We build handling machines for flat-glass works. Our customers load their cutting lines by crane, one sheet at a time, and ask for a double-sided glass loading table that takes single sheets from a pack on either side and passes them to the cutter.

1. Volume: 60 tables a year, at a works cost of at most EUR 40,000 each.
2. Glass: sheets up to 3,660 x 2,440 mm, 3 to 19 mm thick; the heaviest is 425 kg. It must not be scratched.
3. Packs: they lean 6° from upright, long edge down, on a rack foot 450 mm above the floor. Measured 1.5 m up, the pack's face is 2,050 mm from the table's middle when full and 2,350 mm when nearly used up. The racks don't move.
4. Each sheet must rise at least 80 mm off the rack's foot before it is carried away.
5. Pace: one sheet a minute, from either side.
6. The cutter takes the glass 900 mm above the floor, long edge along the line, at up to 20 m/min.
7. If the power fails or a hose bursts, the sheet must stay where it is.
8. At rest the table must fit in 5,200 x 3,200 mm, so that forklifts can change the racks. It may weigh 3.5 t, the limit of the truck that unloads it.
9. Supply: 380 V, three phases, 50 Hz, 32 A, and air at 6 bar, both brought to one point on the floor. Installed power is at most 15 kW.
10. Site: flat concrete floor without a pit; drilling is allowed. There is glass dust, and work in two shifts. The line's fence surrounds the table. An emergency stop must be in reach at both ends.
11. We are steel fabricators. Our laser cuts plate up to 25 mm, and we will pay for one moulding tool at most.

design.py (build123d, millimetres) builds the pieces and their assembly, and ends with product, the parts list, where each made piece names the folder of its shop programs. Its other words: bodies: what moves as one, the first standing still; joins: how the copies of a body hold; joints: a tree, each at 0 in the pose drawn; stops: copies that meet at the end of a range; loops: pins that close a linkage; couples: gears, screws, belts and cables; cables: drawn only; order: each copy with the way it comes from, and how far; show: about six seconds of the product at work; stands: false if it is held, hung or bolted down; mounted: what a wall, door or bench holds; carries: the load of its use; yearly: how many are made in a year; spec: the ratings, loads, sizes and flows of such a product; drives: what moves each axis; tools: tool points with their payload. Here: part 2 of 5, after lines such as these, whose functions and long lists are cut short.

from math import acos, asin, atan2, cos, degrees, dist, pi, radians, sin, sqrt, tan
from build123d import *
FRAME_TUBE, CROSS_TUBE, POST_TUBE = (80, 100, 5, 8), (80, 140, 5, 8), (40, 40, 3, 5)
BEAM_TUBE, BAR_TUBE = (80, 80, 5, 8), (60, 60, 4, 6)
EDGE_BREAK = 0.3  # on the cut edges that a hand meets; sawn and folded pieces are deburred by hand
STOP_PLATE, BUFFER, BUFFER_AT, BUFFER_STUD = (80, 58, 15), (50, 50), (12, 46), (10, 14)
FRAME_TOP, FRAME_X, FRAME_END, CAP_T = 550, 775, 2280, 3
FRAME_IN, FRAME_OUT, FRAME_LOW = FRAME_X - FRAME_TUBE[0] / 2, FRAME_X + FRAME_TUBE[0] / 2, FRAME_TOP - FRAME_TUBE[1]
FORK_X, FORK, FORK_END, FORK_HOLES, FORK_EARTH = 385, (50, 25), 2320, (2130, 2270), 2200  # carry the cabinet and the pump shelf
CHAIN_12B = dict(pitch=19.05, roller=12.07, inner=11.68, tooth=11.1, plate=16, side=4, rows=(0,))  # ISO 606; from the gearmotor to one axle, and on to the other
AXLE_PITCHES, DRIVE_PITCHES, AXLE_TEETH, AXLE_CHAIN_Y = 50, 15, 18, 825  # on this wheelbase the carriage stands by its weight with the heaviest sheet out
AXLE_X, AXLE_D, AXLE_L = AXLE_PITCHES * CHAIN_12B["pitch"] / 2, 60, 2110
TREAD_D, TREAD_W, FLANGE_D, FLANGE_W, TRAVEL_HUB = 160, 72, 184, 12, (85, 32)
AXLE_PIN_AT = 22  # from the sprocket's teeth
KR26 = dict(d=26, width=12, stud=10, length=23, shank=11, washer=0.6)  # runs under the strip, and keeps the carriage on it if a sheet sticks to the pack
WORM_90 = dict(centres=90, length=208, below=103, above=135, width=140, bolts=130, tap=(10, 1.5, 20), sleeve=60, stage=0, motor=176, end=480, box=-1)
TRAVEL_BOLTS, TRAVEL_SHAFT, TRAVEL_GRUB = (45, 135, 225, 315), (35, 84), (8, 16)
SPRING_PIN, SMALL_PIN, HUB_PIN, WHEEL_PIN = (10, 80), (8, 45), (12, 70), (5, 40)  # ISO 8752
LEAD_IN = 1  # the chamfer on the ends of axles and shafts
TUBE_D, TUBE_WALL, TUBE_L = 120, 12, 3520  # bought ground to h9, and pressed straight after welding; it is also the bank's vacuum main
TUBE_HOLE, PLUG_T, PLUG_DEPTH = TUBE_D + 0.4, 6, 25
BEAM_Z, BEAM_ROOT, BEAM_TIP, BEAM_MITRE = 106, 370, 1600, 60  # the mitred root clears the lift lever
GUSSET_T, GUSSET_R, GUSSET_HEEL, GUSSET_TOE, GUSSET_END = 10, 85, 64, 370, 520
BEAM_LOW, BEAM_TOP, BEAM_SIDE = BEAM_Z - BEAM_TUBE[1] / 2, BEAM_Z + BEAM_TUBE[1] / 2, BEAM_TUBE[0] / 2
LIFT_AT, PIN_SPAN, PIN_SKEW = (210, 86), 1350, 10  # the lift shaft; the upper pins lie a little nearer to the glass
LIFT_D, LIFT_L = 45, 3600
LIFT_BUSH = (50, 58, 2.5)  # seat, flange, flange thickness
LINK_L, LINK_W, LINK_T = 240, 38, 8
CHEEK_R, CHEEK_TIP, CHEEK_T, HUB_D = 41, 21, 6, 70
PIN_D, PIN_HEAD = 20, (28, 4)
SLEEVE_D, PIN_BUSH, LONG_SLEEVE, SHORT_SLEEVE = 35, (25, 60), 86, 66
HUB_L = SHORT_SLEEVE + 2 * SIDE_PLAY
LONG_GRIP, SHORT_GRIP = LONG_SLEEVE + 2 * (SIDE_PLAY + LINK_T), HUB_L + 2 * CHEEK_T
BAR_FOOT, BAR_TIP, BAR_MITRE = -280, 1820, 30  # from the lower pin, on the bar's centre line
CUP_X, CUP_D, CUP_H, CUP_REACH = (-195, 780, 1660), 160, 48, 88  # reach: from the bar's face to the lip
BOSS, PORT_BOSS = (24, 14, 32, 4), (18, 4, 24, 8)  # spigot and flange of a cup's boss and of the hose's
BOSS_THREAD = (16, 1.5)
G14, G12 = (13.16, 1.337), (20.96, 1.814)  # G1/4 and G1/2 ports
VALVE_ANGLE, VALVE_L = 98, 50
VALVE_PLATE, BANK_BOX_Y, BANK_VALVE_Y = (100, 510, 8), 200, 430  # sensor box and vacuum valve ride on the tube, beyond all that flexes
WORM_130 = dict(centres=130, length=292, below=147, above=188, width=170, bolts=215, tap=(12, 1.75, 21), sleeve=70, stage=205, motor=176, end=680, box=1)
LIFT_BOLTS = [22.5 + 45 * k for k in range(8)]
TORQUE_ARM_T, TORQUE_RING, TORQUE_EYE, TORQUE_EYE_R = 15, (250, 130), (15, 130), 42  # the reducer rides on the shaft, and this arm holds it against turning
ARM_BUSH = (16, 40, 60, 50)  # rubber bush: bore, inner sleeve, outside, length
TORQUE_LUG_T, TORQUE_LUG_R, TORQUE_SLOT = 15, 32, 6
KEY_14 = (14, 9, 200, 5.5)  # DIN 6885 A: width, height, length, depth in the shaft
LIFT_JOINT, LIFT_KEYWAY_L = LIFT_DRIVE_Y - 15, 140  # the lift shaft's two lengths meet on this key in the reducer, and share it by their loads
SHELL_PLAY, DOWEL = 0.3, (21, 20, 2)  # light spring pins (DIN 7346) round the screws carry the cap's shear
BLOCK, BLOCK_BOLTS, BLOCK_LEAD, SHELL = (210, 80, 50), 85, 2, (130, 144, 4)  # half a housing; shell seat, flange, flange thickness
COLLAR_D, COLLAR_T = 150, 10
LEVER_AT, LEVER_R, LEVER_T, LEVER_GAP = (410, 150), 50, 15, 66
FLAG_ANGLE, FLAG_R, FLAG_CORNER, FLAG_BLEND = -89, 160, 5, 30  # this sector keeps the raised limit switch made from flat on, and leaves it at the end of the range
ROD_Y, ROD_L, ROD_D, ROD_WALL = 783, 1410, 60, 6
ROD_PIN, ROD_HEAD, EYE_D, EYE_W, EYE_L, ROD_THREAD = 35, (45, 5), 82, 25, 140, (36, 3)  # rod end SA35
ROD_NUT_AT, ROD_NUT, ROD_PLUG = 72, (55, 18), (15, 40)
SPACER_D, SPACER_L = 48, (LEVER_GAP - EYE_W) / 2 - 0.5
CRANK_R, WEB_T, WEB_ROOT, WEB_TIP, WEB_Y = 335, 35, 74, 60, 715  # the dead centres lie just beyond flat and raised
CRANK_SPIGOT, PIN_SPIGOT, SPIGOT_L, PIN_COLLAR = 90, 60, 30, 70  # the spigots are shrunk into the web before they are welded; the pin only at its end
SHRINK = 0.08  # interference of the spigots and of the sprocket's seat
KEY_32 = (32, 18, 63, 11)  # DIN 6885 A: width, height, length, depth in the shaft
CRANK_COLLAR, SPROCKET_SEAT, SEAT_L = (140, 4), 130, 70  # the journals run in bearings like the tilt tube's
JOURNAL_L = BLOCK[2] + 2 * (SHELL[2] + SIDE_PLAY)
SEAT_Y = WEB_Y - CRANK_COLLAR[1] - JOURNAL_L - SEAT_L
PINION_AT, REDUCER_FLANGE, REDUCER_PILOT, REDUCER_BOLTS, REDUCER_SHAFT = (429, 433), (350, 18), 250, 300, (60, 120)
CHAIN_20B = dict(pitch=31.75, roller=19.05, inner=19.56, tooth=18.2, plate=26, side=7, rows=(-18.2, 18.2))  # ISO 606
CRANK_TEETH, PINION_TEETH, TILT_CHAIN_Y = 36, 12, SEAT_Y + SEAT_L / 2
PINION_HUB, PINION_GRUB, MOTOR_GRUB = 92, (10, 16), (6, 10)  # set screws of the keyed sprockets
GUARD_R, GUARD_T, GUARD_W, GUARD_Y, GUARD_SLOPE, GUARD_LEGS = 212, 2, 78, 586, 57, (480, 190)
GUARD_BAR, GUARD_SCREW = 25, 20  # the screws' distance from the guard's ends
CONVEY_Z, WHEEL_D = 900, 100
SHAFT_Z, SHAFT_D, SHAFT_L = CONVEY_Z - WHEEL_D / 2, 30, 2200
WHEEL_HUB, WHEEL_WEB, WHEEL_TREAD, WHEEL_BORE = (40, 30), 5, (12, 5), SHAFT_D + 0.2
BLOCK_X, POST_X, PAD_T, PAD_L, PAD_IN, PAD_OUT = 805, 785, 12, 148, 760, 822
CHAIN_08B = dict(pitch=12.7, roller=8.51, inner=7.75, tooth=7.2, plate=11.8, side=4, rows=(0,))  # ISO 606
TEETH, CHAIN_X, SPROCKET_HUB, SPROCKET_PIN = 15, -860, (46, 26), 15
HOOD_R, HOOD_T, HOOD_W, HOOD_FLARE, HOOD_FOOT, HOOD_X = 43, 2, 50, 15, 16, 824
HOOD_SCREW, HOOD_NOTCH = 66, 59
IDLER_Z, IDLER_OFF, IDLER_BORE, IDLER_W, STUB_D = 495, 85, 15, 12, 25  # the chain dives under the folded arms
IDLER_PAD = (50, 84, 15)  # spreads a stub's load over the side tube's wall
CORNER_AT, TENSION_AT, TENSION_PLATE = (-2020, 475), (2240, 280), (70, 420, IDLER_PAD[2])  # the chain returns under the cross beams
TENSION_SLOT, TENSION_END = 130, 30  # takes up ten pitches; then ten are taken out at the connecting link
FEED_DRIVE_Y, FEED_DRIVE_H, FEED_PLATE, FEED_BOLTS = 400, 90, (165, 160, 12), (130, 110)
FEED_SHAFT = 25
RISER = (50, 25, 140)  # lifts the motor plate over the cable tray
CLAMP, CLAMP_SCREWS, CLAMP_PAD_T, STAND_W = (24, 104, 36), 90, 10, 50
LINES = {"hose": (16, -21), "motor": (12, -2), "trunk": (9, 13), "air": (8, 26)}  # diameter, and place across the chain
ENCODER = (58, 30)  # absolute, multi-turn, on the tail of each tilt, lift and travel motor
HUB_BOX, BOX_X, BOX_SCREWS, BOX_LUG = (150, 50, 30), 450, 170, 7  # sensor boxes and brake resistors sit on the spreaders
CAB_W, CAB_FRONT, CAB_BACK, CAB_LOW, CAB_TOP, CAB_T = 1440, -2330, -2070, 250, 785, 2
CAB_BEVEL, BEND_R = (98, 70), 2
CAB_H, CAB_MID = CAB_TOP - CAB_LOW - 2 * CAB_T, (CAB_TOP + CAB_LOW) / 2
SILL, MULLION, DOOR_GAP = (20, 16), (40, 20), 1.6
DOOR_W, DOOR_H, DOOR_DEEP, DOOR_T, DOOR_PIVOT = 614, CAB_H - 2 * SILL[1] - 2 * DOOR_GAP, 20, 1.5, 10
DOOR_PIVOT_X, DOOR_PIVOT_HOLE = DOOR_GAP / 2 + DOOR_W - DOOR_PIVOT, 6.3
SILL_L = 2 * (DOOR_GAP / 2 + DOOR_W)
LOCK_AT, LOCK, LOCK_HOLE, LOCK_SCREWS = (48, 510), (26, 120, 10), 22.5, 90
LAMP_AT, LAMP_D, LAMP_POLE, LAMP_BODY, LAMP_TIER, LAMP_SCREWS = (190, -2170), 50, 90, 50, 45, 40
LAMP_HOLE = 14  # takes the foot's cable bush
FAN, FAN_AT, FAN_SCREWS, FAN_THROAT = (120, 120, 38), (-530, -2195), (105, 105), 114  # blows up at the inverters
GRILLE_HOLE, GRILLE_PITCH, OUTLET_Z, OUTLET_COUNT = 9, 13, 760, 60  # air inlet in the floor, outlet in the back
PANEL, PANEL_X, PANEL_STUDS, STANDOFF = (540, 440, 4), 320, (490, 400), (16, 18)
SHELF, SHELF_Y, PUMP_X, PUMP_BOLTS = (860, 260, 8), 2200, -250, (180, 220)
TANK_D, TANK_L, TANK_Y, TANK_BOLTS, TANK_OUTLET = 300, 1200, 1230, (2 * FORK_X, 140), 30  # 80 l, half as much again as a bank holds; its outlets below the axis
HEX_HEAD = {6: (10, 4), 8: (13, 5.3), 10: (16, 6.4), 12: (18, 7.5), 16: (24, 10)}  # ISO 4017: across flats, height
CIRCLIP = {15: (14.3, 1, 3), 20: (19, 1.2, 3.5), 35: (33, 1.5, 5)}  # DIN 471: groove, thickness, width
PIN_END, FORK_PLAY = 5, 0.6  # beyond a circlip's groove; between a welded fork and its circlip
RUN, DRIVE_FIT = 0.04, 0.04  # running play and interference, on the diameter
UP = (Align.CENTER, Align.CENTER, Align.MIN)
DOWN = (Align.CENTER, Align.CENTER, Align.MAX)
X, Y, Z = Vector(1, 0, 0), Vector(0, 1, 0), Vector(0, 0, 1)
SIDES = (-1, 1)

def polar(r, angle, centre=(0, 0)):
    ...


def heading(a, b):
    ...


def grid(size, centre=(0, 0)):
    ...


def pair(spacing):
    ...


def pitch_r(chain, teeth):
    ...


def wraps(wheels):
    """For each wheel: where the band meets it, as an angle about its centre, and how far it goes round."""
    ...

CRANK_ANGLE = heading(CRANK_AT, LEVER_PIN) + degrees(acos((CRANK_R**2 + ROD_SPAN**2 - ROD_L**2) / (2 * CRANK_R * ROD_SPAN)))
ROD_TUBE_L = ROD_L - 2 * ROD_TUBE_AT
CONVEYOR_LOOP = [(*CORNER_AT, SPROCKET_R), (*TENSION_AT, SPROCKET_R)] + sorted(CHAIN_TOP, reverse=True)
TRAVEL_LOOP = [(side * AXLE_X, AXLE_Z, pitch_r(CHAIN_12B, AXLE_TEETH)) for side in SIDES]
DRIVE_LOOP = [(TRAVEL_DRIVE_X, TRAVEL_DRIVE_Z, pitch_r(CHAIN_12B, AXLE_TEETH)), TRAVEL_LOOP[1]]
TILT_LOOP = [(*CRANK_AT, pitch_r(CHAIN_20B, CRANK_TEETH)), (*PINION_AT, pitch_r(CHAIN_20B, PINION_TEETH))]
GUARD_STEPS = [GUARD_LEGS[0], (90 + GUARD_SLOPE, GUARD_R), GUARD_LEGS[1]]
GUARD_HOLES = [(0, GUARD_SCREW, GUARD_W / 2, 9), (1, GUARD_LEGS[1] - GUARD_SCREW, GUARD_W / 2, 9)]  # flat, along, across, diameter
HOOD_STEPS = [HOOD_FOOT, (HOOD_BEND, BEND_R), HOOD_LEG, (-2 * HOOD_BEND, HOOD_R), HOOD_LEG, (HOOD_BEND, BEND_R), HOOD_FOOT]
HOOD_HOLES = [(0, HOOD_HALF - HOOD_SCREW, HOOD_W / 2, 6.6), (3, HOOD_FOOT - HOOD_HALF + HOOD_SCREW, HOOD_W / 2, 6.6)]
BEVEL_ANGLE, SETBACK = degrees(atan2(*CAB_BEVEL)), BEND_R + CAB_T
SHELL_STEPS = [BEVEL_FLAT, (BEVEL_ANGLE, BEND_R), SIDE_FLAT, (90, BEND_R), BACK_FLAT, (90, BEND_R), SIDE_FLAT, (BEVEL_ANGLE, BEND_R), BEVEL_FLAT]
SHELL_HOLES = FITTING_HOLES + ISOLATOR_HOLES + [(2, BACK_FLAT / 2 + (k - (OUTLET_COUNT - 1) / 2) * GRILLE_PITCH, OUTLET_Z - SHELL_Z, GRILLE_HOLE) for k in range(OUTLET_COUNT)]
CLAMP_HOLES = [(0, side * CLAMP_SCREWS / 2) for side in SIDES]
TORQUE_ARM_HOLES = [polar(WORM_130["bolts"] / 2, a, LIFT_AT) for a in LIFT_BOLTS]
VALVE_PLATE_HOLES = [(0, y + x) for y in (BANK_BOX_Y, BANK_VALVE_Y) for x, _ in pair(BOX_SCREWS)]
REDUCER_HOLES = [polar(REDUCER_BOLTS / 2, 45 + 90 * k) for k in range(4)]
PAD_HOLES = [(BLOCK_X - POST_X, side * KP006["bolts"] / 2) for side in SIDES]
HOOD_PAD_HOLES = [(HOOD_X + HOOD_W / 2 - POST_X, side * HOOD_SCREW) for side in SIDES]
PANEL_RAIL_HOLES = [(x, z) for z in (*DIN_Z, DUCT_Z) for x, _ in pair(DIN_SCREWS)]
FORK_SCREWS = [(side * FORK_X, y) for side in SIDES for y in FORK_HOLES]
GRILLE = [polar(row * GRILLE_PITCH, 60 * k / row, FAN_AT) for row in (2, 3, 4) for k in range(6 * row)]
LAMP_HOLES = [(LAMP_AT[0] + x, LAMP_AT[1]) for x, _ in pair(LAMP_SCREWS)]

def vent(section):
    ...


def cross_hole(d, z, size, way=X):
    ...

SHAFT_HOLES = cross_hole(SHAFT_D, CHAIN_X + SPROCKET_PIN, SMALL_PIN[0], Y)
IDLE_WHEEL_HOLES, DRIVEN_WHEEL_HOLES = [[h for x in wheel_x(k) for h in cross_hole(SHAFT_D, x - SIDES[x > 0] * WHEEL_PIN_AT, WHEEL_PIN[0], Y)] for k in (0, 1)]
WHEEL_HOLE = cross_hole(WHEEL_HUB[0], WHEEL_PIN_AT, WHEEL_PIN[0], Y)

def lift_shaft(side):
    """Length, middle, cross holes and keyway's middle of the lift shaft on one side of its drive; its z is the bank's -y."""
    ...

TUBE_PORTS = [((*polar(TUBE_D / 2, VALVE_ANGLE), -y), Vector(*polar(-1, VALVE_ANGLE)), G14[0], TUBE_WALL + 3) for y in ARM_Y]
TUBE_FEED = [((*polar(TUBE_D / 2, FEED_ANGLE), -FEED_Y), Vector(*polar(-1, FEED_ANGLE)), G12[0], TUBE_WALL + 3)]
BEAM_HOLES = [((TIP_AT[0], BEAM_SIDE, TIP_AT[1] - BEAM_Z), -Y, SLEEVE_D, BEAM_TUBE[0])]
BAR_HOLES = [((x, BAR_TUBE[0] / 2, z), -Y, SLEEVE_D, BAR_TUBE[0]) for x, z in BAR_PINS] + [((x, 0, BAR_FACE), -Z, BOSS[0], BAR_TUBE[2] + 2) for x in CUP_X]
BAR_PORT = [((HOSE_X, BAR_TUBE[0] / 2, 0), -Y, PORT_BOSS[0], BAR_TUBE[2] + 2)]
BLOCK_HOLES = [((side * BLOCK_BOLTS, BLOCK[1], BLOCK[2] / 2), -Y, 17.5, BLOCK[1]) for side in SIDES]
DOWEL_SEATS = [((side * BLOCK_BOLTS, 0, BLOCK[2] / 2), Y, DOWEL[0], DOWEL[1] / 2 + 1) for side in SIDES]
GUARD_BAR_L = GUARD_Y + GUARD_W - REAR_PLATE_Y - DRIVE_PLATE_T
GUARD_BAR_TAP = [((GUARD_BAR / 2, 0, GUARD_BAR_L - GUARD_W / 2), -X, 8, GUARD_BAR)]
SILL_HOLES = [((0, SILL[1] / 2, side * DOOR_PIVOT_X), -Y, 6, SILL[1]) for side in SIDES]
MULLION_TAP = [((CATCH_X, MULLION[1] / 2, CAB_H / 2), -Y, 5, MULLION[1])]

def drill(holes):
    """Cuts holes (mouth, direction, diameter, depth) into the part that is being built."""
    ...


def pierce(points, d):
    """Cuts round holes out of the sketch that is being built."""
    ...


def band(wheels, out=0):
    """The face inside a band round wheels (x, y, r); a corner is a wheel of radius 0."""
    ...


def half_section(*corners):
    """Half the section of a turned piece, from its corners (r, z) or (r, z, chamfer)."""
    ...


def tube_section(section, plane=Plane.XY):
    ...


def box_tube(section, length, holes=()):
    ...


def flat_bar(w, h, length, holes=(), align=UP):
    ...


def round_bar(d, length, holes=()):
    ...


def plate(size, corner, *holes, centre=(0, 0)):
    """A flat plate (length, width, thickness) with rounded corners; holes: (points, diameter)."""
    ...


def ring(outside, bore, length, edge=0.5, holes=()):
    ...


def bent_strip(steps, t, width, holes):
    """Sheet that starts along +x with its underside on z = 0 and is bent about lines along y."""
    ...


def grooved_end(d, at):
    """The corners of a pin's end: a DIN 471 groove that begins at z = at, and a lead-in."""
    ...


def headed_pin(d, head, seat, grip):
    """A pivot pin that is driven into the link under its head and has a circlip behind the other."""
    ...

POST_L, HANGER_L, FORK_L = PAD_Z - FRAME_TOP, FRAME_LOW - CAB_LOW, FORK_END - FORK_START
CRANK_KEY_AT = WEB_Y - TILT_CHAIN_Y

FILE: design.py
def make_crank_shaft():
    """z = 0 is the back of the crank web. The sprocket's seat lies between the two journals and locates the shaft."""
    collar, seat, rear = CRANK_COLLAR[1], WEB_Y - SEAT_Y - SEAT_L, WEB_Y - SEAT_Y
    spigot_r, journal_r, seat_r = (CRANK_SPIGOT + SHRINK) / 2, TUBE_D / 2, (SPROCKET_SEAT + SHRINK) / 2
    with BuildPart() as shaft:
        revolve(half_section((0, -SPIGOT_L), (spigot_r, -SPIGOT_L, 1), (spigot_r, 0), (CRANK_COLLAR[0] / 2, 0), (CRANK_COLLAR[0] / 2, collar), (journal_r, collar),
                             (journal_r, seat), (seat_r, seat), (seat_r, rear, 1), (journal_r, rear), (journal_r, rear + JOURNAL_L, 1), (0, rear + JOURNAL_L)), Axis.Z)
        for side in SIDES:
            with BuildSketch(Plane((side * (SPROCKET_SEAT / 2 - KEY_32[3]), 0, CRANK_KEY_AT), x_dir=Z, z_dir=X * side)):
                SlotOverall(KEY_32[2], KEY_32[0])
            extrude(amount=KEY_32[1], mode=Mode.SUBTRACT)
    return shaft.part


def make_crank_web():
    with BuildPart() as web:
        with BuildSketch():
            add(band([(0, 0, WEB_ROOT), (CRANK_R, 0, WEB_TIP)]))
            pierce([(0, 0)], CRANK_SPIGOT)
            pierce([(CRANK_R, 0)], PIN_SPIGOT)
        extrude(amount=WEB_T)
    return web.part


PIN_SHOULDER = ROD_Y - EYE_W / 2 - 0.2 - WEB_Y - WEB_T


def make_crank_pin():
    spigot_r = (PIN_SPIGOT + SHRINK) / 2
    with BuildPart() as pin:
        revolve(half_section((0, -SPIGOT_L), (spigot_r, -SPIGOT_L, 1), (spigot_r, 0), (PIN_COLLAR / 2, 0), (PIN_COLLAR / 2, PIN_SHOULDER, 2),
                             ((ROD_PIN - RUN) / 2, PIN_SHOULDER), *grooved_end(ROD_PIN, PIN_SHOULDER + EYE_W + 0.4)), Axis.Z)
    return pin.part


def make_rod_tube():
    with BuildPart() as tube:
        Cylinder(ROD_D / 2, ROD_TUBE_L, align=UP)
        Hole(ROD_D / 2 - ROD_WALL)
    return tube.part


def make_rod_plug():
    spigot, thread = ROD_D / 2 - ROD_WALL - 0.15, ROD_THREAD[0] / 2
    with BuildPart() as plug:
        revolve(half_section((thread, 0), (ROD_D / 2, 0, 1), (ROD_D / 2, ROD_PLUG[0]), (spigot, ROD_PLUG[0]), (spigot, sum(ROD_PLUG), 1), (thread, sum(ROD_PLUG))), Axis.Z)
    return plug.part


def make_rod_pin():
    return headed_pin(ROD_PIN, ROD_HEAD, LEVER_T, LEVER_GAP + 2 * LEVER_T + FORK_PLAY)


def make_rod_spacer():
    return ring(SPACER_D, ROD_PIN + 0.2, SPACER_L)


def make_chain_guard():
    with BuildPart() as guard:
        add(bent_strip(GUARD_STEPS, GUARD_T, GUARD_W, GUARD_HOLES))
        rims = guard.faces().filter_by(Plane.XZ) + guard.faces().filter_by(GeomType.PLANE).sort_by(SortBy.AREA)[:2]
        chamfer(rims.edges().filter_by(lambda edge: edge.length > 2 * GUARD_T), EDGE_BREAK)
    return guard.part


def make_guard_bar():
    return flat_bar(GUARD_BAR, GUARD_BAR, GUARD_BAR_L, GUARD_BAR_TAP)


def make_bearing_half():
    with BuildPart() as half:
        with BuildSketch() as outline:
            Rectangle(*BLOCK[:2], align=(Align.CENTER, Align.MIN))
            chamfer(outline.vertices().group_by(Axis.Y)[-1], BLOCK_LEAD)
            pierce([(0, 0)], SHELL[0])
        extrude(amount=BLOCK[2])
        drill(BLOCK_HOLES + DOWEL_SEATS)
        with Locations(*[Plane(Vector(at) + way * depth, z_dir=way) for at, way, _, depth in DOWEL_SEATS]):  # the drill's point
            Cone(DOWEL[0] / 2, 0, 0.3 * DOWEL[0], align=UP, mode=Mode.SUBTRACT)
    return half.part


# ================================================================ bank
def make_tilt_tube():
    with BuildPart() as tube:
        Cylinder(TUBE_D / 2, TUBE_L)
        Hole(TUBE_D / 2 - TUBE_WALL)
        chamfer(tube.edges().filter_by(GeomType.CIRCLE), EDGE_BREAK)
        drill(TUBE_PORTS + TUBE_FEED)
    return tube.part


def make_tube_plug():
    with BuildPart() as plug:
        Cylinder(TUBE_D / 2 - TUBE_WALL - 0.1, PLUG_T, align=UP)
    return plug.part


def make_tube_collar():
    with BuildPart() as collar:
        Cylinder(COLLAR_D / 2, COLLAR_T, align=UP)
        Hole(TUBE_HOLE / 2)
    return collar.part


def make_root_plate():
    with BuildPart() as gusset:
        with BuildSketch():
            add(band([(0, 0, GUSSET_R), (GUSSET_TOE, BEAM_LOW, 0), (GUSSET_TOE, BEAM_TOP, 0), (GUSSET_HEEL, BEAM_TOP, 0)]))
            with Locations((GUSSET_TOE, BEAM_LOW)):
                Rectangle(GUSSET_END - GUSSET_TOE, BEAM_TUBE[1], align=Align.MIN)
            pierce([(0, 0)], TUBE_HOLE)
            pierce([LIFT_AT], LIFT_BUSH[0])
        extrude(amount=GUSSET_T)
    return gusset.part


def mitred_tube(section, start, end, mitres):
    """A tube along x; each cut passes through the centre line and leans by its mitre."""
    h = section[1]
    lean = [h * tan(radians(m)) for m in mitres]
    with BuildPart() as tube:
        extrude(tube_section(section, Plane.YZ.offset(start - 2 * h)), amount=end - start + 4 * h, dir=X)
        with BuildSketch(Plane.XZ):
            Polygon((start - lean[0], -h), (end - lean[1], -h), (end + lean[1], h), (start + lean[0], h), align=None)
        extrude(amount=h, both=True, mode=Mode.INTERSECT)
    return tube.part


def make_beam():
    with BuildPart() as beam:
        add(mitred_tube(BEAM_TUBE, BEAM_ROOT, BEAM_TIP, (BEAM_MITRE, 0)))
        drill(BEAM_HOLES)
    return beam.part


def make_beam_cap():
    return plate((*BEAM_TUBE[:2], CAP_T), BEAM_TUBE[3])


def make_cup_bar():
    """Welded tight, it is the vacuum manifold of its three cups."""
    with BuildPart() as bar:
        add(mitred_tube(BAR_TUBE, BAR_FOOT, BAR_TIP, (-BAR_MITRE, BAR_MITRE)))
        fillet([edge for face in bar.faces() if face.inner_wires() for edge in face.outer_wire().edges()], EDGE_BREAK)
        drill(BAR_HOLES + BAR_PORT)
    return bar.part


def make_bar_cap():
    return plate((BAR_TUBE[0] - 2, BAR_TUBE[1] / cos(radians(BAR_MITRE)) - 2, CAP_T), BAR_TUBE[3])


def make_long_sleeve():
    return ring(SLEEVE_D, PIN_BUSH[0], LONG_SLEEVE)


def make_short_sleeve():
    return ring(SLEEVE_D, PIN_BUSH[0], SHORT_SLEEVE)


def welded_boss(size, thread):
    spigot, length, flange, height = size
    with BuildPart() as boss:
        revolve(half_section((thread / 2, -length), (spigot / 2 - 0.05, -length, 0.5), (spigot / 2 - 0.05, 0), (flange / 2, 0), (flange / 2, height, 0.5), (thread / 2, height)), Axis.Z)
    return boss.part


def make_cup_boss():
    return welded_boss(BOSS, BOSS_THREAD[0])


def make_port_boss():
    return welded_boss(PORT_BOSS, G14[0])


def make_link():
    with BuildPart() as link:
        with BuildSketch():
            with Locations((LINK_L / 2, 0)):
                SlotCenterToCenter(LINK_L, LINK_W)
            pierce([(0, 0), (LINK_L, 0)], PIN_D)
        extrude(amount=LINK_T)
    return link.part


def make_lever_cheek():
    with BuildPart() as cheek:
        with BuildSketch():
            add(band([(0, 0, CHEEK_R), (LINK_L, 0, CHEEK_TIP)]))
            pierce([(0, 0)], LIFT_D + 1)
            pierce([(LINK_L, 0)], PIN_D)
        extrude(amount=CHEEK_T)
    return cheek.part


HUB_HOLE = cross_hole(HUB_D, HUB_L / 2, HUB_PIN[0], Y)


def make_lever_hub():
    return ring(HUB_D, LIFT_D + RUN, HUB_L, holes=HUB_HOLE)


def make_link_pin():
    return headed_pin(PIN_D, PIN_HEAD, LINK_T, LONG_GRIP)


def make_lever_pin():
    return headed_pin(PIN_D, PIN_HEAD, CHEEK_T, SHORT_GRIP + FORK_PLAY)


def keyed_lift_shaft(side):
    """Each pin's hole is drilled through lever hub and shaft together, with the lever in its place between the root plates."""
    length, _, holes, keyway = lift_shaft(side)
    with BuildPart() as shaft:
        add(round_bar(LIFT_D, length, holes))
        with BuildSketch(Plane((LIFT_D / 2 - KEY_14[3], 0, keyway), x_dir=Z, z_dir=X)):
            SlotOverall(LIFT_KEYWAY_L, KEY_14[0])
        extrude(amount=KEY_14[1], mode=Mode.SUBTRACT)
    return shaft.part


def make_short_lift_shaft():
    return keyed_lift_shaft(-1)


def make_long_lift_shaft():
    return keyed_lift_shaft(1)


def make_tilt_lever():
    with BuildPart() as lever:
        with BuildSketch() as outline:
            with BuildLine():
                rim = CenterArc((0, 0), FLAG_R, FLAG_ANGLE, -FLAG_ANGLE)
                Polyline(rim @ 1, (0, 0), rim @ 0)
            make_face()
            fillet(outline.vertices().sort_by(Axis.Y)[0], FLAG_CORNER)
            add(band([(0, 0, GUSSET_R), (*LEVER_AT, LEVER_R)]))
            fillet(outline.vertices().sort_by_distance(rim @ 1)[0], FLAG_BLEND)
            pierce([(0, 0)], TUBE_HOLE)
            pierce([LIFT_AT], LIFT_D + 6)
            pierce([LEVER_AT], ROD_PIN)
        extrude(amount=LEVER_T)
    return lever.part


def make_torque_arm():
    with BuildPart() as arm:
        with BuildSketch():
            add(band([(*TORQUE_EYE, TORQUE_EYE_R), (*LIFT_AT, TORQUE_RING[0] / 2)]))
            pierce([TORQUE_EYE], ARM_BUSH[2])
            pierce([LIFT_AT], TORQUE_RING[1])
            pierce(TORQUE_ARM_HOLES, 13.5)
        extrude(amount=TORQUE_ARM_T)
    return arm.part


def make_torque_lug():
    """Its slot points at the lift shaft, so that the arm's bolt finds its own place."""
    with BuildPart() as lug:
        with BuildSketch():
            add(band([(0, 0, COLLAR_D / 2), (*TORQUE_EYE, TORQUE_LUG_R)]))
            pierce([(0, 0)], TUBE_HOLE)
            with Locations(TORQUE_EYE):
                SlotCenterToCenter(TORQUE_SLOT, ARM_BUSH[0] + 0.5, rotation=heading(TORQUE_EYE, LIFT_AT), mode=Mode.SUBTRACT)
        extrude(amount=TORQUE_LUG_T)
    return lug.part


def make_valve_plate():
    return plate(VALVE_PLATE, 0, (VALVE_PLATE_HOLES, 5), centre=(0, BEAM_SIDE + GUSSET_T + VALVE_PLATE[1] / 2))


def make_clamp_pad():
    return plate((CLAMP[0] + 6, CLAMP[1], CLAMP_PAD_T), 4, (CLAMP_HOLES, 6))


# ================================================================ conveyor
def make_post():
    return box_tube(POST_TUBE, POST_L, vent(POST_TUBE))


def make_post_pad():
    """x runs outward from the post's middle."""
    return plate((PAD_OUT - PAD_IN, PAD_L, PAD_T), 5, (PAD_HOLES, 10), centre=((PAD_OUT + PAD_IN) / 2 - POST_X, 0))


def make_hood_pad():
    """The same, with two ears for the hood and a notch for the chain."""
    with BuildPart() as pad:
        with BuildSketch():
            with Locations((PAD_IN - POST_X, 0)):
                RectangleRounded(HOOD_X + HOOD_W - PAD_IN, PAD_L, 5, align=(Align.MIN, Align.CENTER))
            with Locations((PAD_OUT - POST_X, 0)):
                RectangleRounded(2 * HOOD_W, 2 * HOOD_NOTCH, 5, align=(Align.MIN, Align.CENTER), mode=Mode.SUBTRACT)
            pierce(PAD_HOLES, 10)
            pierce(HOOD_PAD_HOLES, 6)
        extrude(amount=PAD_T)
    return pad.part


def make_driven_shaft():
    return round_bar(SHAFT_D, SHAFT_L, SHAFT_HOLES + DRIVEN_WHEEL_HOLES)


def make_idle_shaft():
    return round_bar(SHAFT_D, SHAFT_L, IDLE_WHEEL_HOLES)


def make_conveyor_wheel(holes=WHEEL_HOLE):
    """Hub, web and crowned tread of one wall."""
    hub_r, hub, web, tread = WHEEL_HUB[0] / 2, WHEEL_HUB[1] / 2, WHEEL_WEB / 2, WHEEL_TREAD[0] / 2
    rim, edge = WHEEL_D / 2 - WHEEL_TREAD[1], WHEEL_D / 2 - 0.8
    half = [(WHEEL_BORE / 2, hub - 1), (WHEEL_BORE / 2 + 1, hub), (hub_r - 0.5, hub), (hub_r, web + 1), (hub_r + 1, web), (rim - 1, web), (rim, web + 1), (rim + 0.3, tread), (edge, tread)]
    with BuildPart() as wheel:
        with BuildSketch(Plane.XZ):
            with BuildLine():
                Polyline(*[(r, -z) for r, z in half[::-1]], *half)
                ThreePointArc((edge, tread), (WHEEL_D / 2, 0), (edge, -tread))
            make_face()
        revolve(axis=Axis.Z)
        drill(holes)
    return wheel.part


def make_sprocket_hood():
    return bent_strip(HOOD_STEPS, HOOD_T, HOOD_W, HOOD_HOLES)


STUB_L, STUB_TAP = -CHAIN_X - IDLER_W / 2 - 0.1 - FRAME_OUT - IDLER_PAD[2], (12, 20)  # M12


def make_idler_pad():
    return plate(IDLER_PAD, 5)


def make_idler_stub():
    with BuildPart() as stub:
        revolve(half_section((0, 0), (STUB_D / 2, 0), (STUB_D / 2, STUB_L, 2), ((IDLER_BORE - RUN) / 2, STUB_L), *grooved_end(IDLER_BORE, STUB_L + IDLER_W + 0.2)), Axis.Z)
    return stub.part


def make_tension_stub():
    r, deep = STUB_TAP[0] / 2, STUB_TAP[1]
    with BuildPart() as stub:
        revolve(half_section((0, deep), (r, deep), (r, 0), (STUB_D / 2, 0), (STUB_D / 2, STUB_L, 2), ((IDLER_BORE - RUN) / 2, STUB_L),
                             *grooved_end(IDLER_BORE, STUB_L + IDLER_W + 0.2)), Axis.Z)
    return stub.part


def make_tension_plate():
    with BuildPart() as part:
        with BuildSketch():
            with Locations((0, TENSION_PLATE[1] / 2 - TENSION_SLOT - TENSION_END)):
                RectangleRounded(*TENSION_PLATE[:2], 8)
            with Locations((0, -TENSION_SLOT / 2)):
                SlotCenterToCenter(TENSION_SLOT, STUB_TAP[0] + 1, rotation=90, mode=Mode.SUBTRACT)
        extrude(amount=TENSION_PLATE[2])
    return part.part


def make_motor_riser():
    return flat_bar(*RISER)


def make_motor_plate():
    return plate(FEED_PLATE, 8, (grid(FEED_BOLTS), 8))


# ================================================================ cabinet
def make_cabinet_shell():
    """Its long edges are the seams to floor and lid; its two ends stand free beside the doors, and are broken."""
    with BuildPart() as shell:
        add(bent_strip(SHELL_STEPS, CAB_T, CAB_H, SHELL_HOLES))
        ends = shell.faces().filter_by(GeomType.PLANE).sort_by(SortBy.AREA)[:2]
        chamfer(ends.edges().filter_by(Axis.Y), EDGE_BREAK)
    return shell.part


def cabinet_plate(*holes):
    half, side = CAB_W / 2, CAB_FRONT + CAB_BEVEL[1]
    with BuildPart() as part:
        with BuildSketch() as outline:
            Polygon((-half, CAB_BACK), (-half, side), (CAB_BEVEL[0] - half, CAB_FRONT), (half - CAB_BEVEL[0], CAB_FRONT), (half, side), (half, CAB_BACK), align=None)
            fillet(outline.vertices(), SETBACK)
            pierce([(side * DOOR_PIVOT_X, CAB_FRONT + DOOR_PIVOT) for side in SIDES], 7)
            for points, d in holes:
                pierce(points, d)
        extrude(amount=CAB_T)
    return part.part


def make_cabinet_lid():
    return cabinet_plate((LAMP_HOLES, 5.5), ([LAMP_AT], LAMP_HOLE))


def make_cabinet_floor():
    return cabinet_plate(([(x, -y) for x, y in FORK_SCREWS], 11), ([(FORK_X, -FORK_EARTH)], 6.6), (grid(FAN_SCREWS, FAN_AT), 5.5), (GRILLE, GRILLE_HOLE))


def make_door_sill():
    return flat_bar(*SILL, SILL_L, SILL_HOLES, Align.CENTER)


def make_mullion():
    return flat_bar(*MULLION, CAB_H, MULLION_TAP)


DOOR_SETBACK = 2 * DOOR_T
DOOR_FLANGE = DOOR_DEEP - DOOR_SETBACK
DOOR_FACE = (DOOR_W - 2 * DOOR_SETBACK, DOOR_H - 2 * DOOR_SETBACK)
LOCK_X, LOCK_Y = DOOR_W / 2 + DOOR_GAP / 2 - LOCK_AT[0], LOCK_AT[1] - CAB_MID
LOCK_HOLES = [([(LOCK_X, LOCK_Y)], LOCK_HOLE), ([(LOCK_X, LOCK_Y + y) for y, _ in pair(LOCK_SCREWS)], 5.5)]


def door(*holes):
    """A pan with its face on z = 0 and its pivot near the edge at -x."""
    with BuildPart() as pan:
        with BuildSketch():
            Rectangle(*DOOR_FACE)
            for points, d in holes:
                pierce(points, d)
        extrude(amount=DOOR_T)
        for k in range(4):
            reach, length = DOOR_FACE[k % 2] / 2, DOOR_FACE[1 - k % 2]
            with BuildSketch(Plane.XZ.rotated((0, 0, 90 * k))):
                with Locations((reach, DOOR_SETBACK)):
                    Circle(DOOR_SETBACK)
                    Circle(DOOR_T, mode=Mode.SUBTRACT)
                    Rectangle(DOOR_SETBACK, DOOR_SETBACK, align=(Align.MIN, Align.MAX), mode=Mode.INTERSECT)
                with Locations((reach + DOOR_T, DOOR_SETBACK)):
                    Rectangle(DOOR_T, DOOR_FLANGE, align=Align.MIN)
            extrude(amount=length / 2, both=True)
        drill([((DOOR_PIVOT - DOOR_W / 2, DOOR_H / 2, DOOR_PIVOT), -Y, DOOR_PIVOT_HOLE, DOOR_H)])
    return pan.part


def make_left_door():
    return door()


def make_right_door():
    return door(*LOCK_HOLES)


def make_mounting_panel():
    return plate(PANEL, 6, (grid(PANEL_STUDS), 7), (PANEL_RAIL_HOLES, 4))


def make_panel_standoff():
    with BuildPart() as standoff:
        revolve(half_section((3, 0), (STANDOFF[0] / 2, 0), (STANDOFF[0] / 2, STANDOFF[1], 0.5), (3, STANDOFF[1])), Axis.Z)
    return standoff.part


# ================================================================ bought: fasteners and machine parts
def hexagon(flats_across, height, z=0):
    """Adds a hexagon that stands on z to the part that is being built."""
    with BuildSketch(Plane.XY.offset(z), mode=Mode.PRIVATE) as head:
        RegularPolygon(flats_across / 2, 6, major_radius=False)
    extrude(head.sketch, amount=height, dir=Z)


def stack(*steps, z=0):
    """Adds cylinders (diameter, length), one on the other from z up, to the part that is being built."""
    for d, length in steps:
        with Locations((0, 0, z)):
            Cylinder(d / 2, length, align=UP)
        z += length


def block(x, y, z, mode=Mode.ADD):
    """Adds a box between the limits (from, to) on each axis to the part that is being built."""
    with Locations((x[0], y[0], z[0])):
        Box(x[1] - x[0], y[1] - y[0], z[1] - z[0], align=Align.MIN, mode=mode)


def make_hex_bolt(d, length):
    with BuildPart() as bolt:
        Cylinder(d / 2, length, align=DOWN)
        hexagon(*HEX_HEAD[d])
    return bolt.part


def make_cap_screw(d, length):
    """ISO 4762."""
    with BuildPart() as screw:
        stack((d, length), ({4: 7, 5: 8.5, 6: 10, 12: 18, 16: 24}[d], d), z=-length)
        with BuildSketch(Plane.XY.offset(d)):
            RegularPolygon({4: 3, 5: 4, 6: 5, 12: 10, 16: 14}[d] / 2, 6, major_radius=False)
        extrude(amount=-0.55 * d, mode=Mode.SUBTRACT)
    return screw.part


def make_grub_screw(d, length):
    """ISO 4026."""
    with BuildPart() as screw:
        Cylinder(d / 2, length, align=DOWN)
        with BuildSketch():
            RegularPolygon(d / 4, 6, major_radius=False)
        extrude(amount=-0.4 * d, mode=Mode.SUBTRACT)
    return screw.part


def make_nut(d, size):
    with BuildPart() as nut:
        hexagon(*size)
        Hole(d / 2)
    return nut.part


def make_circlip(d):
    groove, thick, width = CIRCLIP[d]
    with BuildPart() as clip:
        with BuildSketch():
            Circle(groove / 2 + width)
            Circle(groove / 2, mode=Mode.SUBTRACT)
            Rectangle(d / 5, d, align=(Align.CENTER, Align.MAX), mode=Mode.SUBTRACT)
        extrude(amount=thick)
    return clip.part


def make_spring_pin(d, length, wall=None):
    with BuildPart() as pin:
        Cylinder(d / 2, length)
        Hole(d / 2 - (wall or d / 5))
        Box(1.2, d, length, align=(Align.CENTER, Align.MAX, Align.CENTER), mode=Mode.SUBTRACT)
    return pin.part


def make_key(size):
    with BuildPart() as key:
        with BuildSketch():
            SlotOverall(size[2], size[0])
        extrude(amount=size[1])
    return key.part


def make_bush(bore, outside, length):
    with BuildPart() as bush:
        Cylinder(outside / 2, length, align=UP)
        Hole(bore / 2)
    return bush.part


def make_pin_bush():
    return ring(PIN_BUSH[0] + DRIVE_FIT, PIN_D + RUN, PIN_BUSH[1])


def make_lift_bush():
    bore, seat, (flange, lip) = LIFT_D / 2 + RUN, (LIFT_BUSH[0] + DRIVE_FIT) / 2, LIFT_BUSH[1:]
    with BuildPart() as bush:
        revolve(half_section((bore, -GUSSET_T, 0.5), (seat, -GUSSET_T, 0.5), (seat, 0), (flange / 2, 0), (flange / 2, lip), (bore, lip, 0.5)), Axis.Z)
    return bush.part


def make_arm_bush():
    """Two steel sleeves and the rubber between them in one."""
    bore, sleeve, outside, length = ARM_BUSH
    with BuildPart() as bush:
        Cylinder((outside + DRIVE_FIT) / 2, length - 6)
        chamfer(bush.edges().filter_by(GeomType.CIRCLE), LEAD_IN)
        Cylinder(sleeve / 2, length)
        Hole(bore / 2 + RUN)
    return bush.part


def make_tilt_shell():
    seat, flange, lip = SHELL
    with BuildPart() as shell:
        stack((flange, lip), (seat, BLOCK[2]), (flange, lip), z=-lip)
        Hole((TUBE_D + SHELL_PLAY) / 2)
        split(bisect_by=Plane.XZ, keep=Keep.BOTTOM)
    return shell.part


def make_pillow_block(size):
    """The shaft lies along z, the foot faces -y."""
    h, hub = size["h"], size["hub"]
    with BuildPart() as housing:
        with BuildSketch(Plane.XZ.offset(h)):
            RectangleRounded(size["length"], size["width"], size["width"] / 3)
            pierce(pair(size["bolts"]), size["hole"])
        extrude(amount=-size["foot"])
        extrude(band([(0, 0, hub), (-1.1 * hub, 1 - h, 0), (1.1 * hub, 1 - h, 0)]), amount=size["body"] / 2, both=True)
        Hole(size["rim"] / 2 + RUN)
    return housing.part


def grub_at(size):
    return size["long"] - size["grub"] / 2 - 2


def make_bearing_ring(size):
    with BuildPart() as inner:
        stack((size["rim"], size["short"] + size["long"]), z=-size["short"])
        Hole(size["bore"] / 2)
        drill([((size["rim"] / 2, 0, grub_at(size)), -X, size["grub"], size["rim"] / 2)])
    return inner.part


def make_rod_end():
    with BuildPart() as end:
        Cylinder(EYE_D / 2, EYE_W - 4)
        Cylinder(ROD_PIN / 2 + 6, EYE_W)
        with Locations(Plane.YZ.offset(EYE_D / 2 - 6)):
            Cylinder(ROD_THREAD[0] / 2, EYE_L - EYE_D / 2 + 6, align=UP)
        Hole(ROD_PIN / 2)
    return end.part


def make_levelling_foot():
    with BuildPart() as foot:
        revolve(half_section((0, 0), (30, 0), (30, 6), (14, 12), (8, 12), (8, 56), (0, 56)), Axis.Z)
    return foot.part


def make_buffer():
    with BuildPart() as buffer:
        stack(BUFFER_STUD, BUFFER, z=-BUFFER_STUD[1])
    return buffer.part


def make_roller_stud():
    """z = 0 is its shoulder."""
    with BuildPart() as stud:
        stack((KR26["stud"], KR26["length"]), (20, KR26["washer"]), (16, KR26["width"]), (20, KR26["washer"]), z=-KR26["length"])
    return stud.part


def make_roller_ring():
    return make_bush(16 + RUN, KR26["d"], KR26["width"] - 0.2)

# ================================================================ bought: chains
def sprocket(chain, teeth, bore, hub, keys=(), key=(0, 0), holes=()):
    """A tooth gap points along +x. hub: diameter, from, to; key: width, and top from the axis."""
    r, seat = pitch_r(chain, teeth), chain["roller"] / 2 + 0.05
    with BuildSketch(mode=Mode.PRIVATE) as gap:
        with BuildLine():
            a, b = polar(seat, 115, (r, 0)), polar(seat, 245, (r, 0))
            ThreePointArc(a, (r - seat, 0), b)
            Polyline(b, polar(1.6 * seat, -25, b), polar(1.6 * seat, 25, a), a)
        make_face()
    with BuildPart() as wheel:
        with BuildSketch(*[Plane.XY.offset(z) for z in chain["rows"]]):
            Circle(r + 0.5 * seat)
            with PolarLocations(0, teeth):
                add(gap.sketch, mode=Mode.SUBTRACT)
        extrude(amount=chain["tooth"] / 2, both=True)
        stack((hub[0], hub[2] - hub[1]), z=hub[1])
        Hole(bore / 2)
        for angle in keys:
            with Locations(Rot(0, 0, angle)):
                Box(key[1], key[0], 200, align=(Align.MIN, Align.CENTER, Align.CENTER), mode=Mode.SUBTRACT)
        drill(holes)
    return wheel.part


def make_shaft_sprocket():
    return sprocket(CHAIN_08B, TEETH, SHAFT_D, (SPROCKET_HUB[0], 0, SPROCKET_HUB[1]), holes=cross_hole(SPROCKET_HUB[0], SPROCKET_PIN, SMALL_PIN[0], Y))


def make_motor_sprocket():
    tap = [((0, SPROCKET_HUB[0] / 2, SPROCKET_PIN), -Y, MOTOR_GRUB[0], SPROCKET_HUB[0] / 2)]
    return sprocket(CHAIN_08B, TEETH, FEED_SHAFT, (SPROCKET_HUB[0], 0, SPROCKET_HUB[1]), [0], (8, FEED_SHAFT / 2 + 3.3), tap)


def make_axle_sprocket():
    return sprocket(CHAIN_12B, AXLE_TEETH, AXLE_D, (TRAVEL_HUB[0], 0, TRAVEL_HUB[1] + 3), holes=cross_hole(TRAVEL_HUB[0], AXLE_PIN_AT, SPRING_PIN[0], Y))


def make_travel_sprocket():
    hub_r = TRAVEL_SHAFT[0] / 2 + TRAVEL_GRUB[1]
    tap = [((0, hub_r, AXLE_PIN_AT), -Y, TRAVEL_GRUB[0], hub_r)]
    return sprocket(CHAIN_12B, AXLE_TEETH, TRAVEL_SHAFT[0], (2 * hub_r, 0, TRAVEL_HUB[1] + 3), [0], (10, TRAVEL_SHAFT[0] / 2 + 3.3), tap)


def make_idler():
    return sprocket(CHAIN_08B, TEETH, IDLER_BORE, (35, -IDLER_W / 2, IDLER_W / 2))


def make_crank_sprocket():
    return sprocket(CHAIN_20B, CRANK_TEETH, SPROCKET_SEAT, (200, -SEAT_L / 2, SEAT_L / 2), [0, 180], (KEY_32[0], SPROCKET_SEAT / 2 + 7.4))


def make_pinion():
    tap = [((0, PINION_HUB / 2, 0), -Y, PINION_GRUB[0], PINION_HUB / 2)]
    return sprocket(CHAIN_20B, PINION_TEETH, REDUCER_SHAFT[0], (PINION_HUB, -SEAT_L / 2, SEAT_L / 2), [0], (18, REDUCER_SHAFT[0] / 2 + 4.4), tap)


def roller_chain(chain, wheels, phases):
    rollers = []
    for (x, y, r), (start, wrap), phase in zip(wheels, wraps(wheels), phases):
        teeth = round(pi / asin(chain["pitch"] / 2 / abs(r)))
        gaps = [phase + 360 * k / teeth for k in range(teeth)]
        rollers += [polar(abs(r), a, (x, y)) for a in gaps if (a - min(start, start + wrap)) % 360 <= abs(wrap)]
    half = chain["rows"][-1] + chain["inner"] / 2
    with BuildPart() as links:
        with BuildSketch(*[Plane.XY.offset(side * (half + chain["side"] / 2)) for side in SIDES], *[Plane.XY] * (len(chain["rows"]) - 1)):
            add(band(wheels, chain["plate"] / 2))
            add(band(wheels, -chain["plate"] / 2), mode=Mode.SUBTRACT)
        extrude(amount=chain["side"] / 2, both=True)
        with Locations(*rollers):
            Cylinder(chain["roller"] / 2, 2 * half)
            Hole(0.3 * chain["roller"])
    return links.part


def make_conveyor_chain():
    return roller_chain(CHAIN_08B, CONVEYOR_LOOP, [0] * len(CONVEYOR_LOOP))


def make_tilt_chain():
    return roller_chain(CHAIN_20B, TILT_LOOP, [CRANK_ANGLE, 0])


def make_travel_chain():
    return roller_chain(CHAIN_12B, TRAVEL_LOOP, [0, 0])


def make_drive_chain():
    return roller_chain(CHAIN_12B, DRIVE_LOOP, [0, 0])


def make_line_clamp():
    """Grips the lines side by side; they run along x."""
    with BuildPart() as clamp:
        Box(*CLAMP, align=UP)
        drill([((-CLAMP[0] / 2, y, CLAMP[2] / 2), X, d + 0.2, CLAMP[0]) for d, y in LINES.values()] + [((*at, 0), Z, 6.6, CLAMP[2]) for at in CLAMP_HOLES])
    return clamp.part


# ================================================================ bought: gearmotors
MOTOR_GLAND = (18, 86, 63)  # above the housing, from the flange, from the middle


def brake_motor(d, length, encoder=False):
    """An IEC motor along +z from its flange: finned housing, terminal box toward +y, and the cowl over brake and fan."""
    cowl = 0.38 * length
    with BuildPart() as motor:
        stack((d, 14), (d - 22, length - cowl - 14), (d, cowl))
        chamfer(motor.edges().group_by(Axis.Z)[-1], 14)
        with BuildSketch(Plane.XY.offset(24)):
            with PolarLocations(d / 2 - 8, 18):
                Rectangle(14, 4)
        extrude(amount=length - cowl - 30)
        block((-45, 45), (0, d / 2 + 36), (36, 136))
        with Locations(Plane((0, d / 2 + MOTOR_GLAND[0], MOTOR_GLAND[1]), z_dir=X)):  # a cable gland on each side
            Cylinder(13, 2 * MOTOR_GLAND[2])
        drill([((side * MOTOR_GLAND[2], d / 2 + MOTOR_GLAND[0], MOTOR_GLAND[1]), X * -side, 14.4, 18) for side in SIDES])
        with BuildSketch(Plane.XY.offset(length)):  # air inlet
            with GridLocations(18, 0, 5, 1):
                Rectangle(10, d / 2)
        extrude(amount=-3, mode=Mode.SUBTRACT)
        if encoder:
            stack(ENCODER, z=length)
    return motor.part


def worm_motor_at(size):
    return size["length"] / 2 + 34 + size["stage"]


def worm_gearmotor(size, bolts):
    """The output lies along z, the worm beside it at +y; the motor points along +x, with its terminal box toward +z or -z."""
    half, face, start = size["length"] / 2, size["width"] / 2, worm_motor_at(size)
    with BuildPart() as unit:
        with BuildSketch():
            with Locations((0, (size["above"] - size["below"]) / 2)):
                RectangleRounded(size["length"], size["above"] + size["below"], 14)
        extrude(amount=face - 6, both=True)
        with BuildSketch(Plane.XY.offset(face - 6), Plane.XY.offset(6 - face)):  # pockets between the ribs
            with Locations(*[(side * (half - 26), y) for side in SIDES for y in (26 - size["below"], size["above"] - 26)]):
                RectangleRounded(32, 32, 5)
            with Locations((0, size["above"] - 32)):
                RectangleRounded(size["length"] - 110, 40, 5)
        extrude(amount=14, both=True, mode=Mode.SUBTRACT)
        Cylinder(size["bolts"] / 2 + 16, size["width"])
        with Locations(Plane((half, size["centres"], 0), x_dir=Y * size["box"], z_dir=X)):
            Cylinder(48, 24, align=UP)
            with Locations((0, 0, 22)):
                Cylinder(size["motor"] / 2, 12, align=UP)
                Cylinder(size["motor"] / 2 - 8, start - half - 22, align=UP)  # helical first stage
            with Locations((0, 0, start - half)):
                add(brake_motor(size["motor"], size["end"] - start, encoder=True))
        Cylinder(size["sleeve"] / 2 + RUN, size["width"], mode=Mode.SUBTRACT)
        Cylinder(size["sleeve"] / 2 + 10 + RUN, size["width"] / 2 + RUN, mode=Mode.SUBTRACT)
        drill([((*polar(size["bolts"] / 2, a), side * face), Z * -side, size["tap"][0], size["tap"][2]) for side in SIDES for a in bolts])
    return unit.part


def worm_output(size):
    with BuildPart() as sleeve:
        Cylinder(size["sleeve"] / 2, size["width"])
        Cylinder(size["sleeve"] / 2 + 10, size["width"] / 2)  # the worm wheel's hub, between its bearings
    return sleeve.part


def make_lift_gearmotor():
    return worm_gearmotor(WORM_130, LIFT_BOLTS)


def make_lift_output():
    with BuildPart() as sleeve:
        add(worm_output(WORM_130))
        Hole(LIFT_D / 2)
        Box(LIFT_D / 2 + 3.8, KEY_14[0], WORM_130["width"], align=(Align.MIN, Align.CENTER, Align.CENTER), mode=Mode.SUBTRACT)
    return sleeve.part


def make_travel_gearmotor():
    return worm_gearmotor(WORM_90, TRAVEL_BOLTS)


def make_travel_output():
    """Its keyed end points along -z."""
    with BuildPart() as shaft:
        add(worm_output(WORM_90))
        with Locations((0, 0, -WORM_90["width"] / 2)):
            add(keyed_shaft(TRAVEL_SHAFT[0], 0, TRAVEL_SHAFT[1], (10, 3)))
    return shaft.part


REDUCER_L, TILT_MOTOR, FEED_CASE, FEED_MOTOR = 350, (200, 470), (95, 110), (170, 300)


def make_tilt_gearmotor():
    """The flange's face is z = 0, the output points along -z."""
    with BuildPart() as unit:
        stack((REDUCER_PILOT, 5), REDUCER_FLANGE, (200, 50), (256, REDUCER_L - 108), (216, 40), z=-5)
        drill([((x, y, 0), Z, 17.5, REDUCER_FLANGE[1]) for x, y in REDUCER_HOLES] + [((0, 0, -5), Z, REDUCER_SHAFT[0] + 2 * RUN, 105)])
        with Locations(Pos(0, 0, REDUCER_L) * Rot(0, 0, -90)):
            add(brake_motor(*TILT_MOTOR, encoder=True))
    return unit.part


def keyed_shaft(d, inside, outside, key):
    with BuildPart() as shaft:
        stack((d, inside + outside), z=-outside)
        block((0, d / 2 + key[1]), (-key[0] / 2, key[0] / 2), (5 - outside, -12))
    return shaft.part


def make_tilt_output():
    return keyed_shaft(REDUCER_SHAFT[0], 99.9, REDUCER_SHAFT[1], (18, 4))


def make_conveyor_gearmotor():
    """The output points along -z, the feet face -y; z = 0 is the middle of the feet."""
    front, back = FEED_CASE
    with BuildPart() as unit:
        block((-FEED_PLATE[1] / 2 + 8, FEED_PLATE[1] / 2 - 8), (-FEED_DRIVE_H, 16 - FEED_DRIVE_H), (-FEED_PLATE[0] / 2, FEED_PLATE[0] / 2))
        extrude(Pos(0, 0, -front) * band([(0, 0, 58), (-36, 10 - FEED_DRIVE_H, 0), (36, 10 - FEED_DRIVE_H, 0)]), amount=front + back, dir=Z)
        drill([((y, -FEED_DRIVE_H, x), Y, 9, 16) for x, y in grid(FEED_BOLTS)] + [((0, 0, -front), Z, FEED_SHAFT + 2 * RUN, 50)])
        with Locations((0, 0, back)):
            add(brake_motor(*FEED_MOTOR))
    return unit.part


def make_conveyor_output():
    return keyed_shaft(FEED_SHAFT, 49.9, 50, (8, 3))


# ================================================================ bought: vacuum and air
def make_suction_cup():
    """Nitrile lip on an aluminium back; z = 0 is its hub."""
    r, h = CUP_D / 2, CUP_H
    with BuildPart() as cup:
        with BuildSketch(Plane.XZ):
            with BuildLine():
                Polyline((r - 12, 17), (34, 13), (20, 8), (18, 0), (6, 0), (6, 16), (3, 16), (3, h - 12), (r - 14, h - 12), (r - 4, h), (r, h), (r, h - 3), (r - 2, h - 8), (r - 2, 27))
                RadiusArc((r - 2, 27), (r - 12, 17), 11)
            make_face()
        revolve(axis=Axis.Z)
        with BuildSketch(Plane.XY.offset(h - 12)):  # ribs that back the glass
            with PolarLocations(r / 2 - 2, 8):
                Rectangle(r / 2 + 6, 4)
        extrude(amount=5)
    return cup.part


LEVELLER_L = CUP_REACH - CUP_H - BOSS[3]


def make_leveller():
    """Spring plunger with a touch valve: it stays shut where its cup misses the glass."""
    with BuildPart() as leveller:
        stack((16, 16), (14, LEVELLER_L), (12, 13), z=-16)
        hexagon(22, 7)
        stack((20, 3), z=LEVELLER_L - 3)
        for z in range(10, LEVELLER_L - 5, 6):  # the spring's coils
            stack((19, 2.5), z=z)
        Hole(3)
    return leveller.part


def elbow(thread, tube):
    """Screws in along -z; the hose leaves along +x."""
    with BuildPart() as fitting:
        stack((thread, 8), (tube + 7, 1.5 * tube + 12), z=-8)
        hexagon(thread + 4, 6)
        with Locations(Plane.YZ.offset(0) * Pos(0, tube + 8)):
            Cylinder(tube / 2 + 3, 2 * tube + 4, align=UP)
            Cylinder(tube / 2, 2 * tube + 4, align=UP, mode=Mode.SUBTRACT)
        drill([((0, 0, -8), Z, 0.6 * thread, tube + 16)])
    return fitting.part


def make_hose_elbow():
    return elbow(G14[0], 10)


def make_feed_elbow():
    return elbow(G12[0], 16)


def make_ball_valve():
    with BuildPart() as valve:
        stack((G14[0], 10), z=-10)
        hexagon(20, VALVE_L)
        with Locations(Plane.YZ * Pos(0, VALVE_L - 14)):
            Cylinder(5, 30, align=UP)
        block((26, 34), (-4, 4), (VALVE_L - 32, VALVE_L + 4))  # handle
        drill([((0, 0, VALVE_L), -Z, G14[0], 11), ((0, 0, -10), Z, 8, VALVE_L)])
    return valve.part


STRAP_HOSE_Z = BEAM_LOW + 14


def make_hose_strap():
    """Round the beam and the hose on its side."""
    corners = [(x, y, BEAM_TUBE[3]) for x, y in (polar((BEAM_SIDE - BEAM_TUBE[3]) * sqrt(2), 45 + 90 * k) for k in range(4))]
    loop = corners + [(BEAM_SIDE + 6, STRAP_HOSE_Z - BEAM_Z, 6)]
    with BuildPart() as strap:
        with BuildSketch():
            add(band(loop, 1.4))
            add(band(loop), mode=Mode.SUBTRACT)
        extrude(amount=7.6)
    return strap.part


def make_vacuum_pump():
    with BuildPart() as pump:
        for x, _ in pair(PUMP_BOLTS[0]):
            block((x - 15, x + 15), (-PUMP_BOLTS[1] / 2 - 14, PUMP_BOLTS[1] / 2 + 14), (0, 12))
        block((-105, 105), (-85, 85), (10, 230))  # pump and oil separator
        with Locations(Plane((-105, 0, 115), x_dir=Y, z_dir=-X)):
            add(brake_motor(170, 280).rotate(Axis.Z, 180))
        with Locations((40, 0, 230)):  # inlet filter and check valve
            Cylinder(55, 80, align=UP)
        drill([((x, y, 0), Z, 9, 12) for x, y in grid(PUMP_BOLTS)])
    return pump.part


TANK_Z = TANK_D / 2 + 20


def make_vacuum_tank():
    with BuildPart() as tank:
        with Locations(Plane.YZ * Pos(0, TANK_Z)):
            Cylinder(TANK_D / 2, TANK_L)
        fillet(tank.edges().filter_by(GeomType.CIRCLE), 70)
        for x, _ in pair(TANK_BOLTS[0]):
            block((x - 20, x + 20), (-TANK_BOLTS[1] / 2 - 20, TANK_BOLTS[1] / 2 + 20), (0, 15))
            block((x - 4, x + 4), (-55, 55), (10, 50))
        with Locations(Plane.YZ * Pos(0, TANK_Z - TANK_OUTLET)):  # an outlet at each end
            Cylinder(17, TANK_L + 20)
        with Locations(Plane((0, 0, TANK_Z), z_dir=Y)):  # from the pump
            Cylinder(21, TANK_D / 2 + 10, align=UP)
        drill([((x, y, 0), Z, 10, 15) for x, y in grid(TANK_BOLTS)])
    return tank.part


def lugged_box(size, screws, hole=5.5):
    """A housing on z = 0 with a screw lug at each end."""
    with BuildPart() as unit:
        with BuildSketch():
            RectangleRounded(*size[:2], 6)
        extrude(amount=size[2])
        with BuildSketch():
            SlotCenterToCenter(screws, 18)
            pierce(pair(screws), hole)
        extrude(amount=BOX_LUG)
    return unit.part


def make_vacuum_valve():
    with BuildPart() as valve:
        add(lugged_box((HUB_BOX[0] - 10, 60, 60), BOX_SCREWS))
        with Locations((-50, 0, 60), (-18, 0, 60), (14, 0, 60)):  # coils: vacuum on, vacuum off, blow-off
            Box(28, 40, 40, align=UP)
        with Locations((48, 0, 60)):  # vacuum switch
            Box(30, 30, 25, align=UP)
    return valve.part
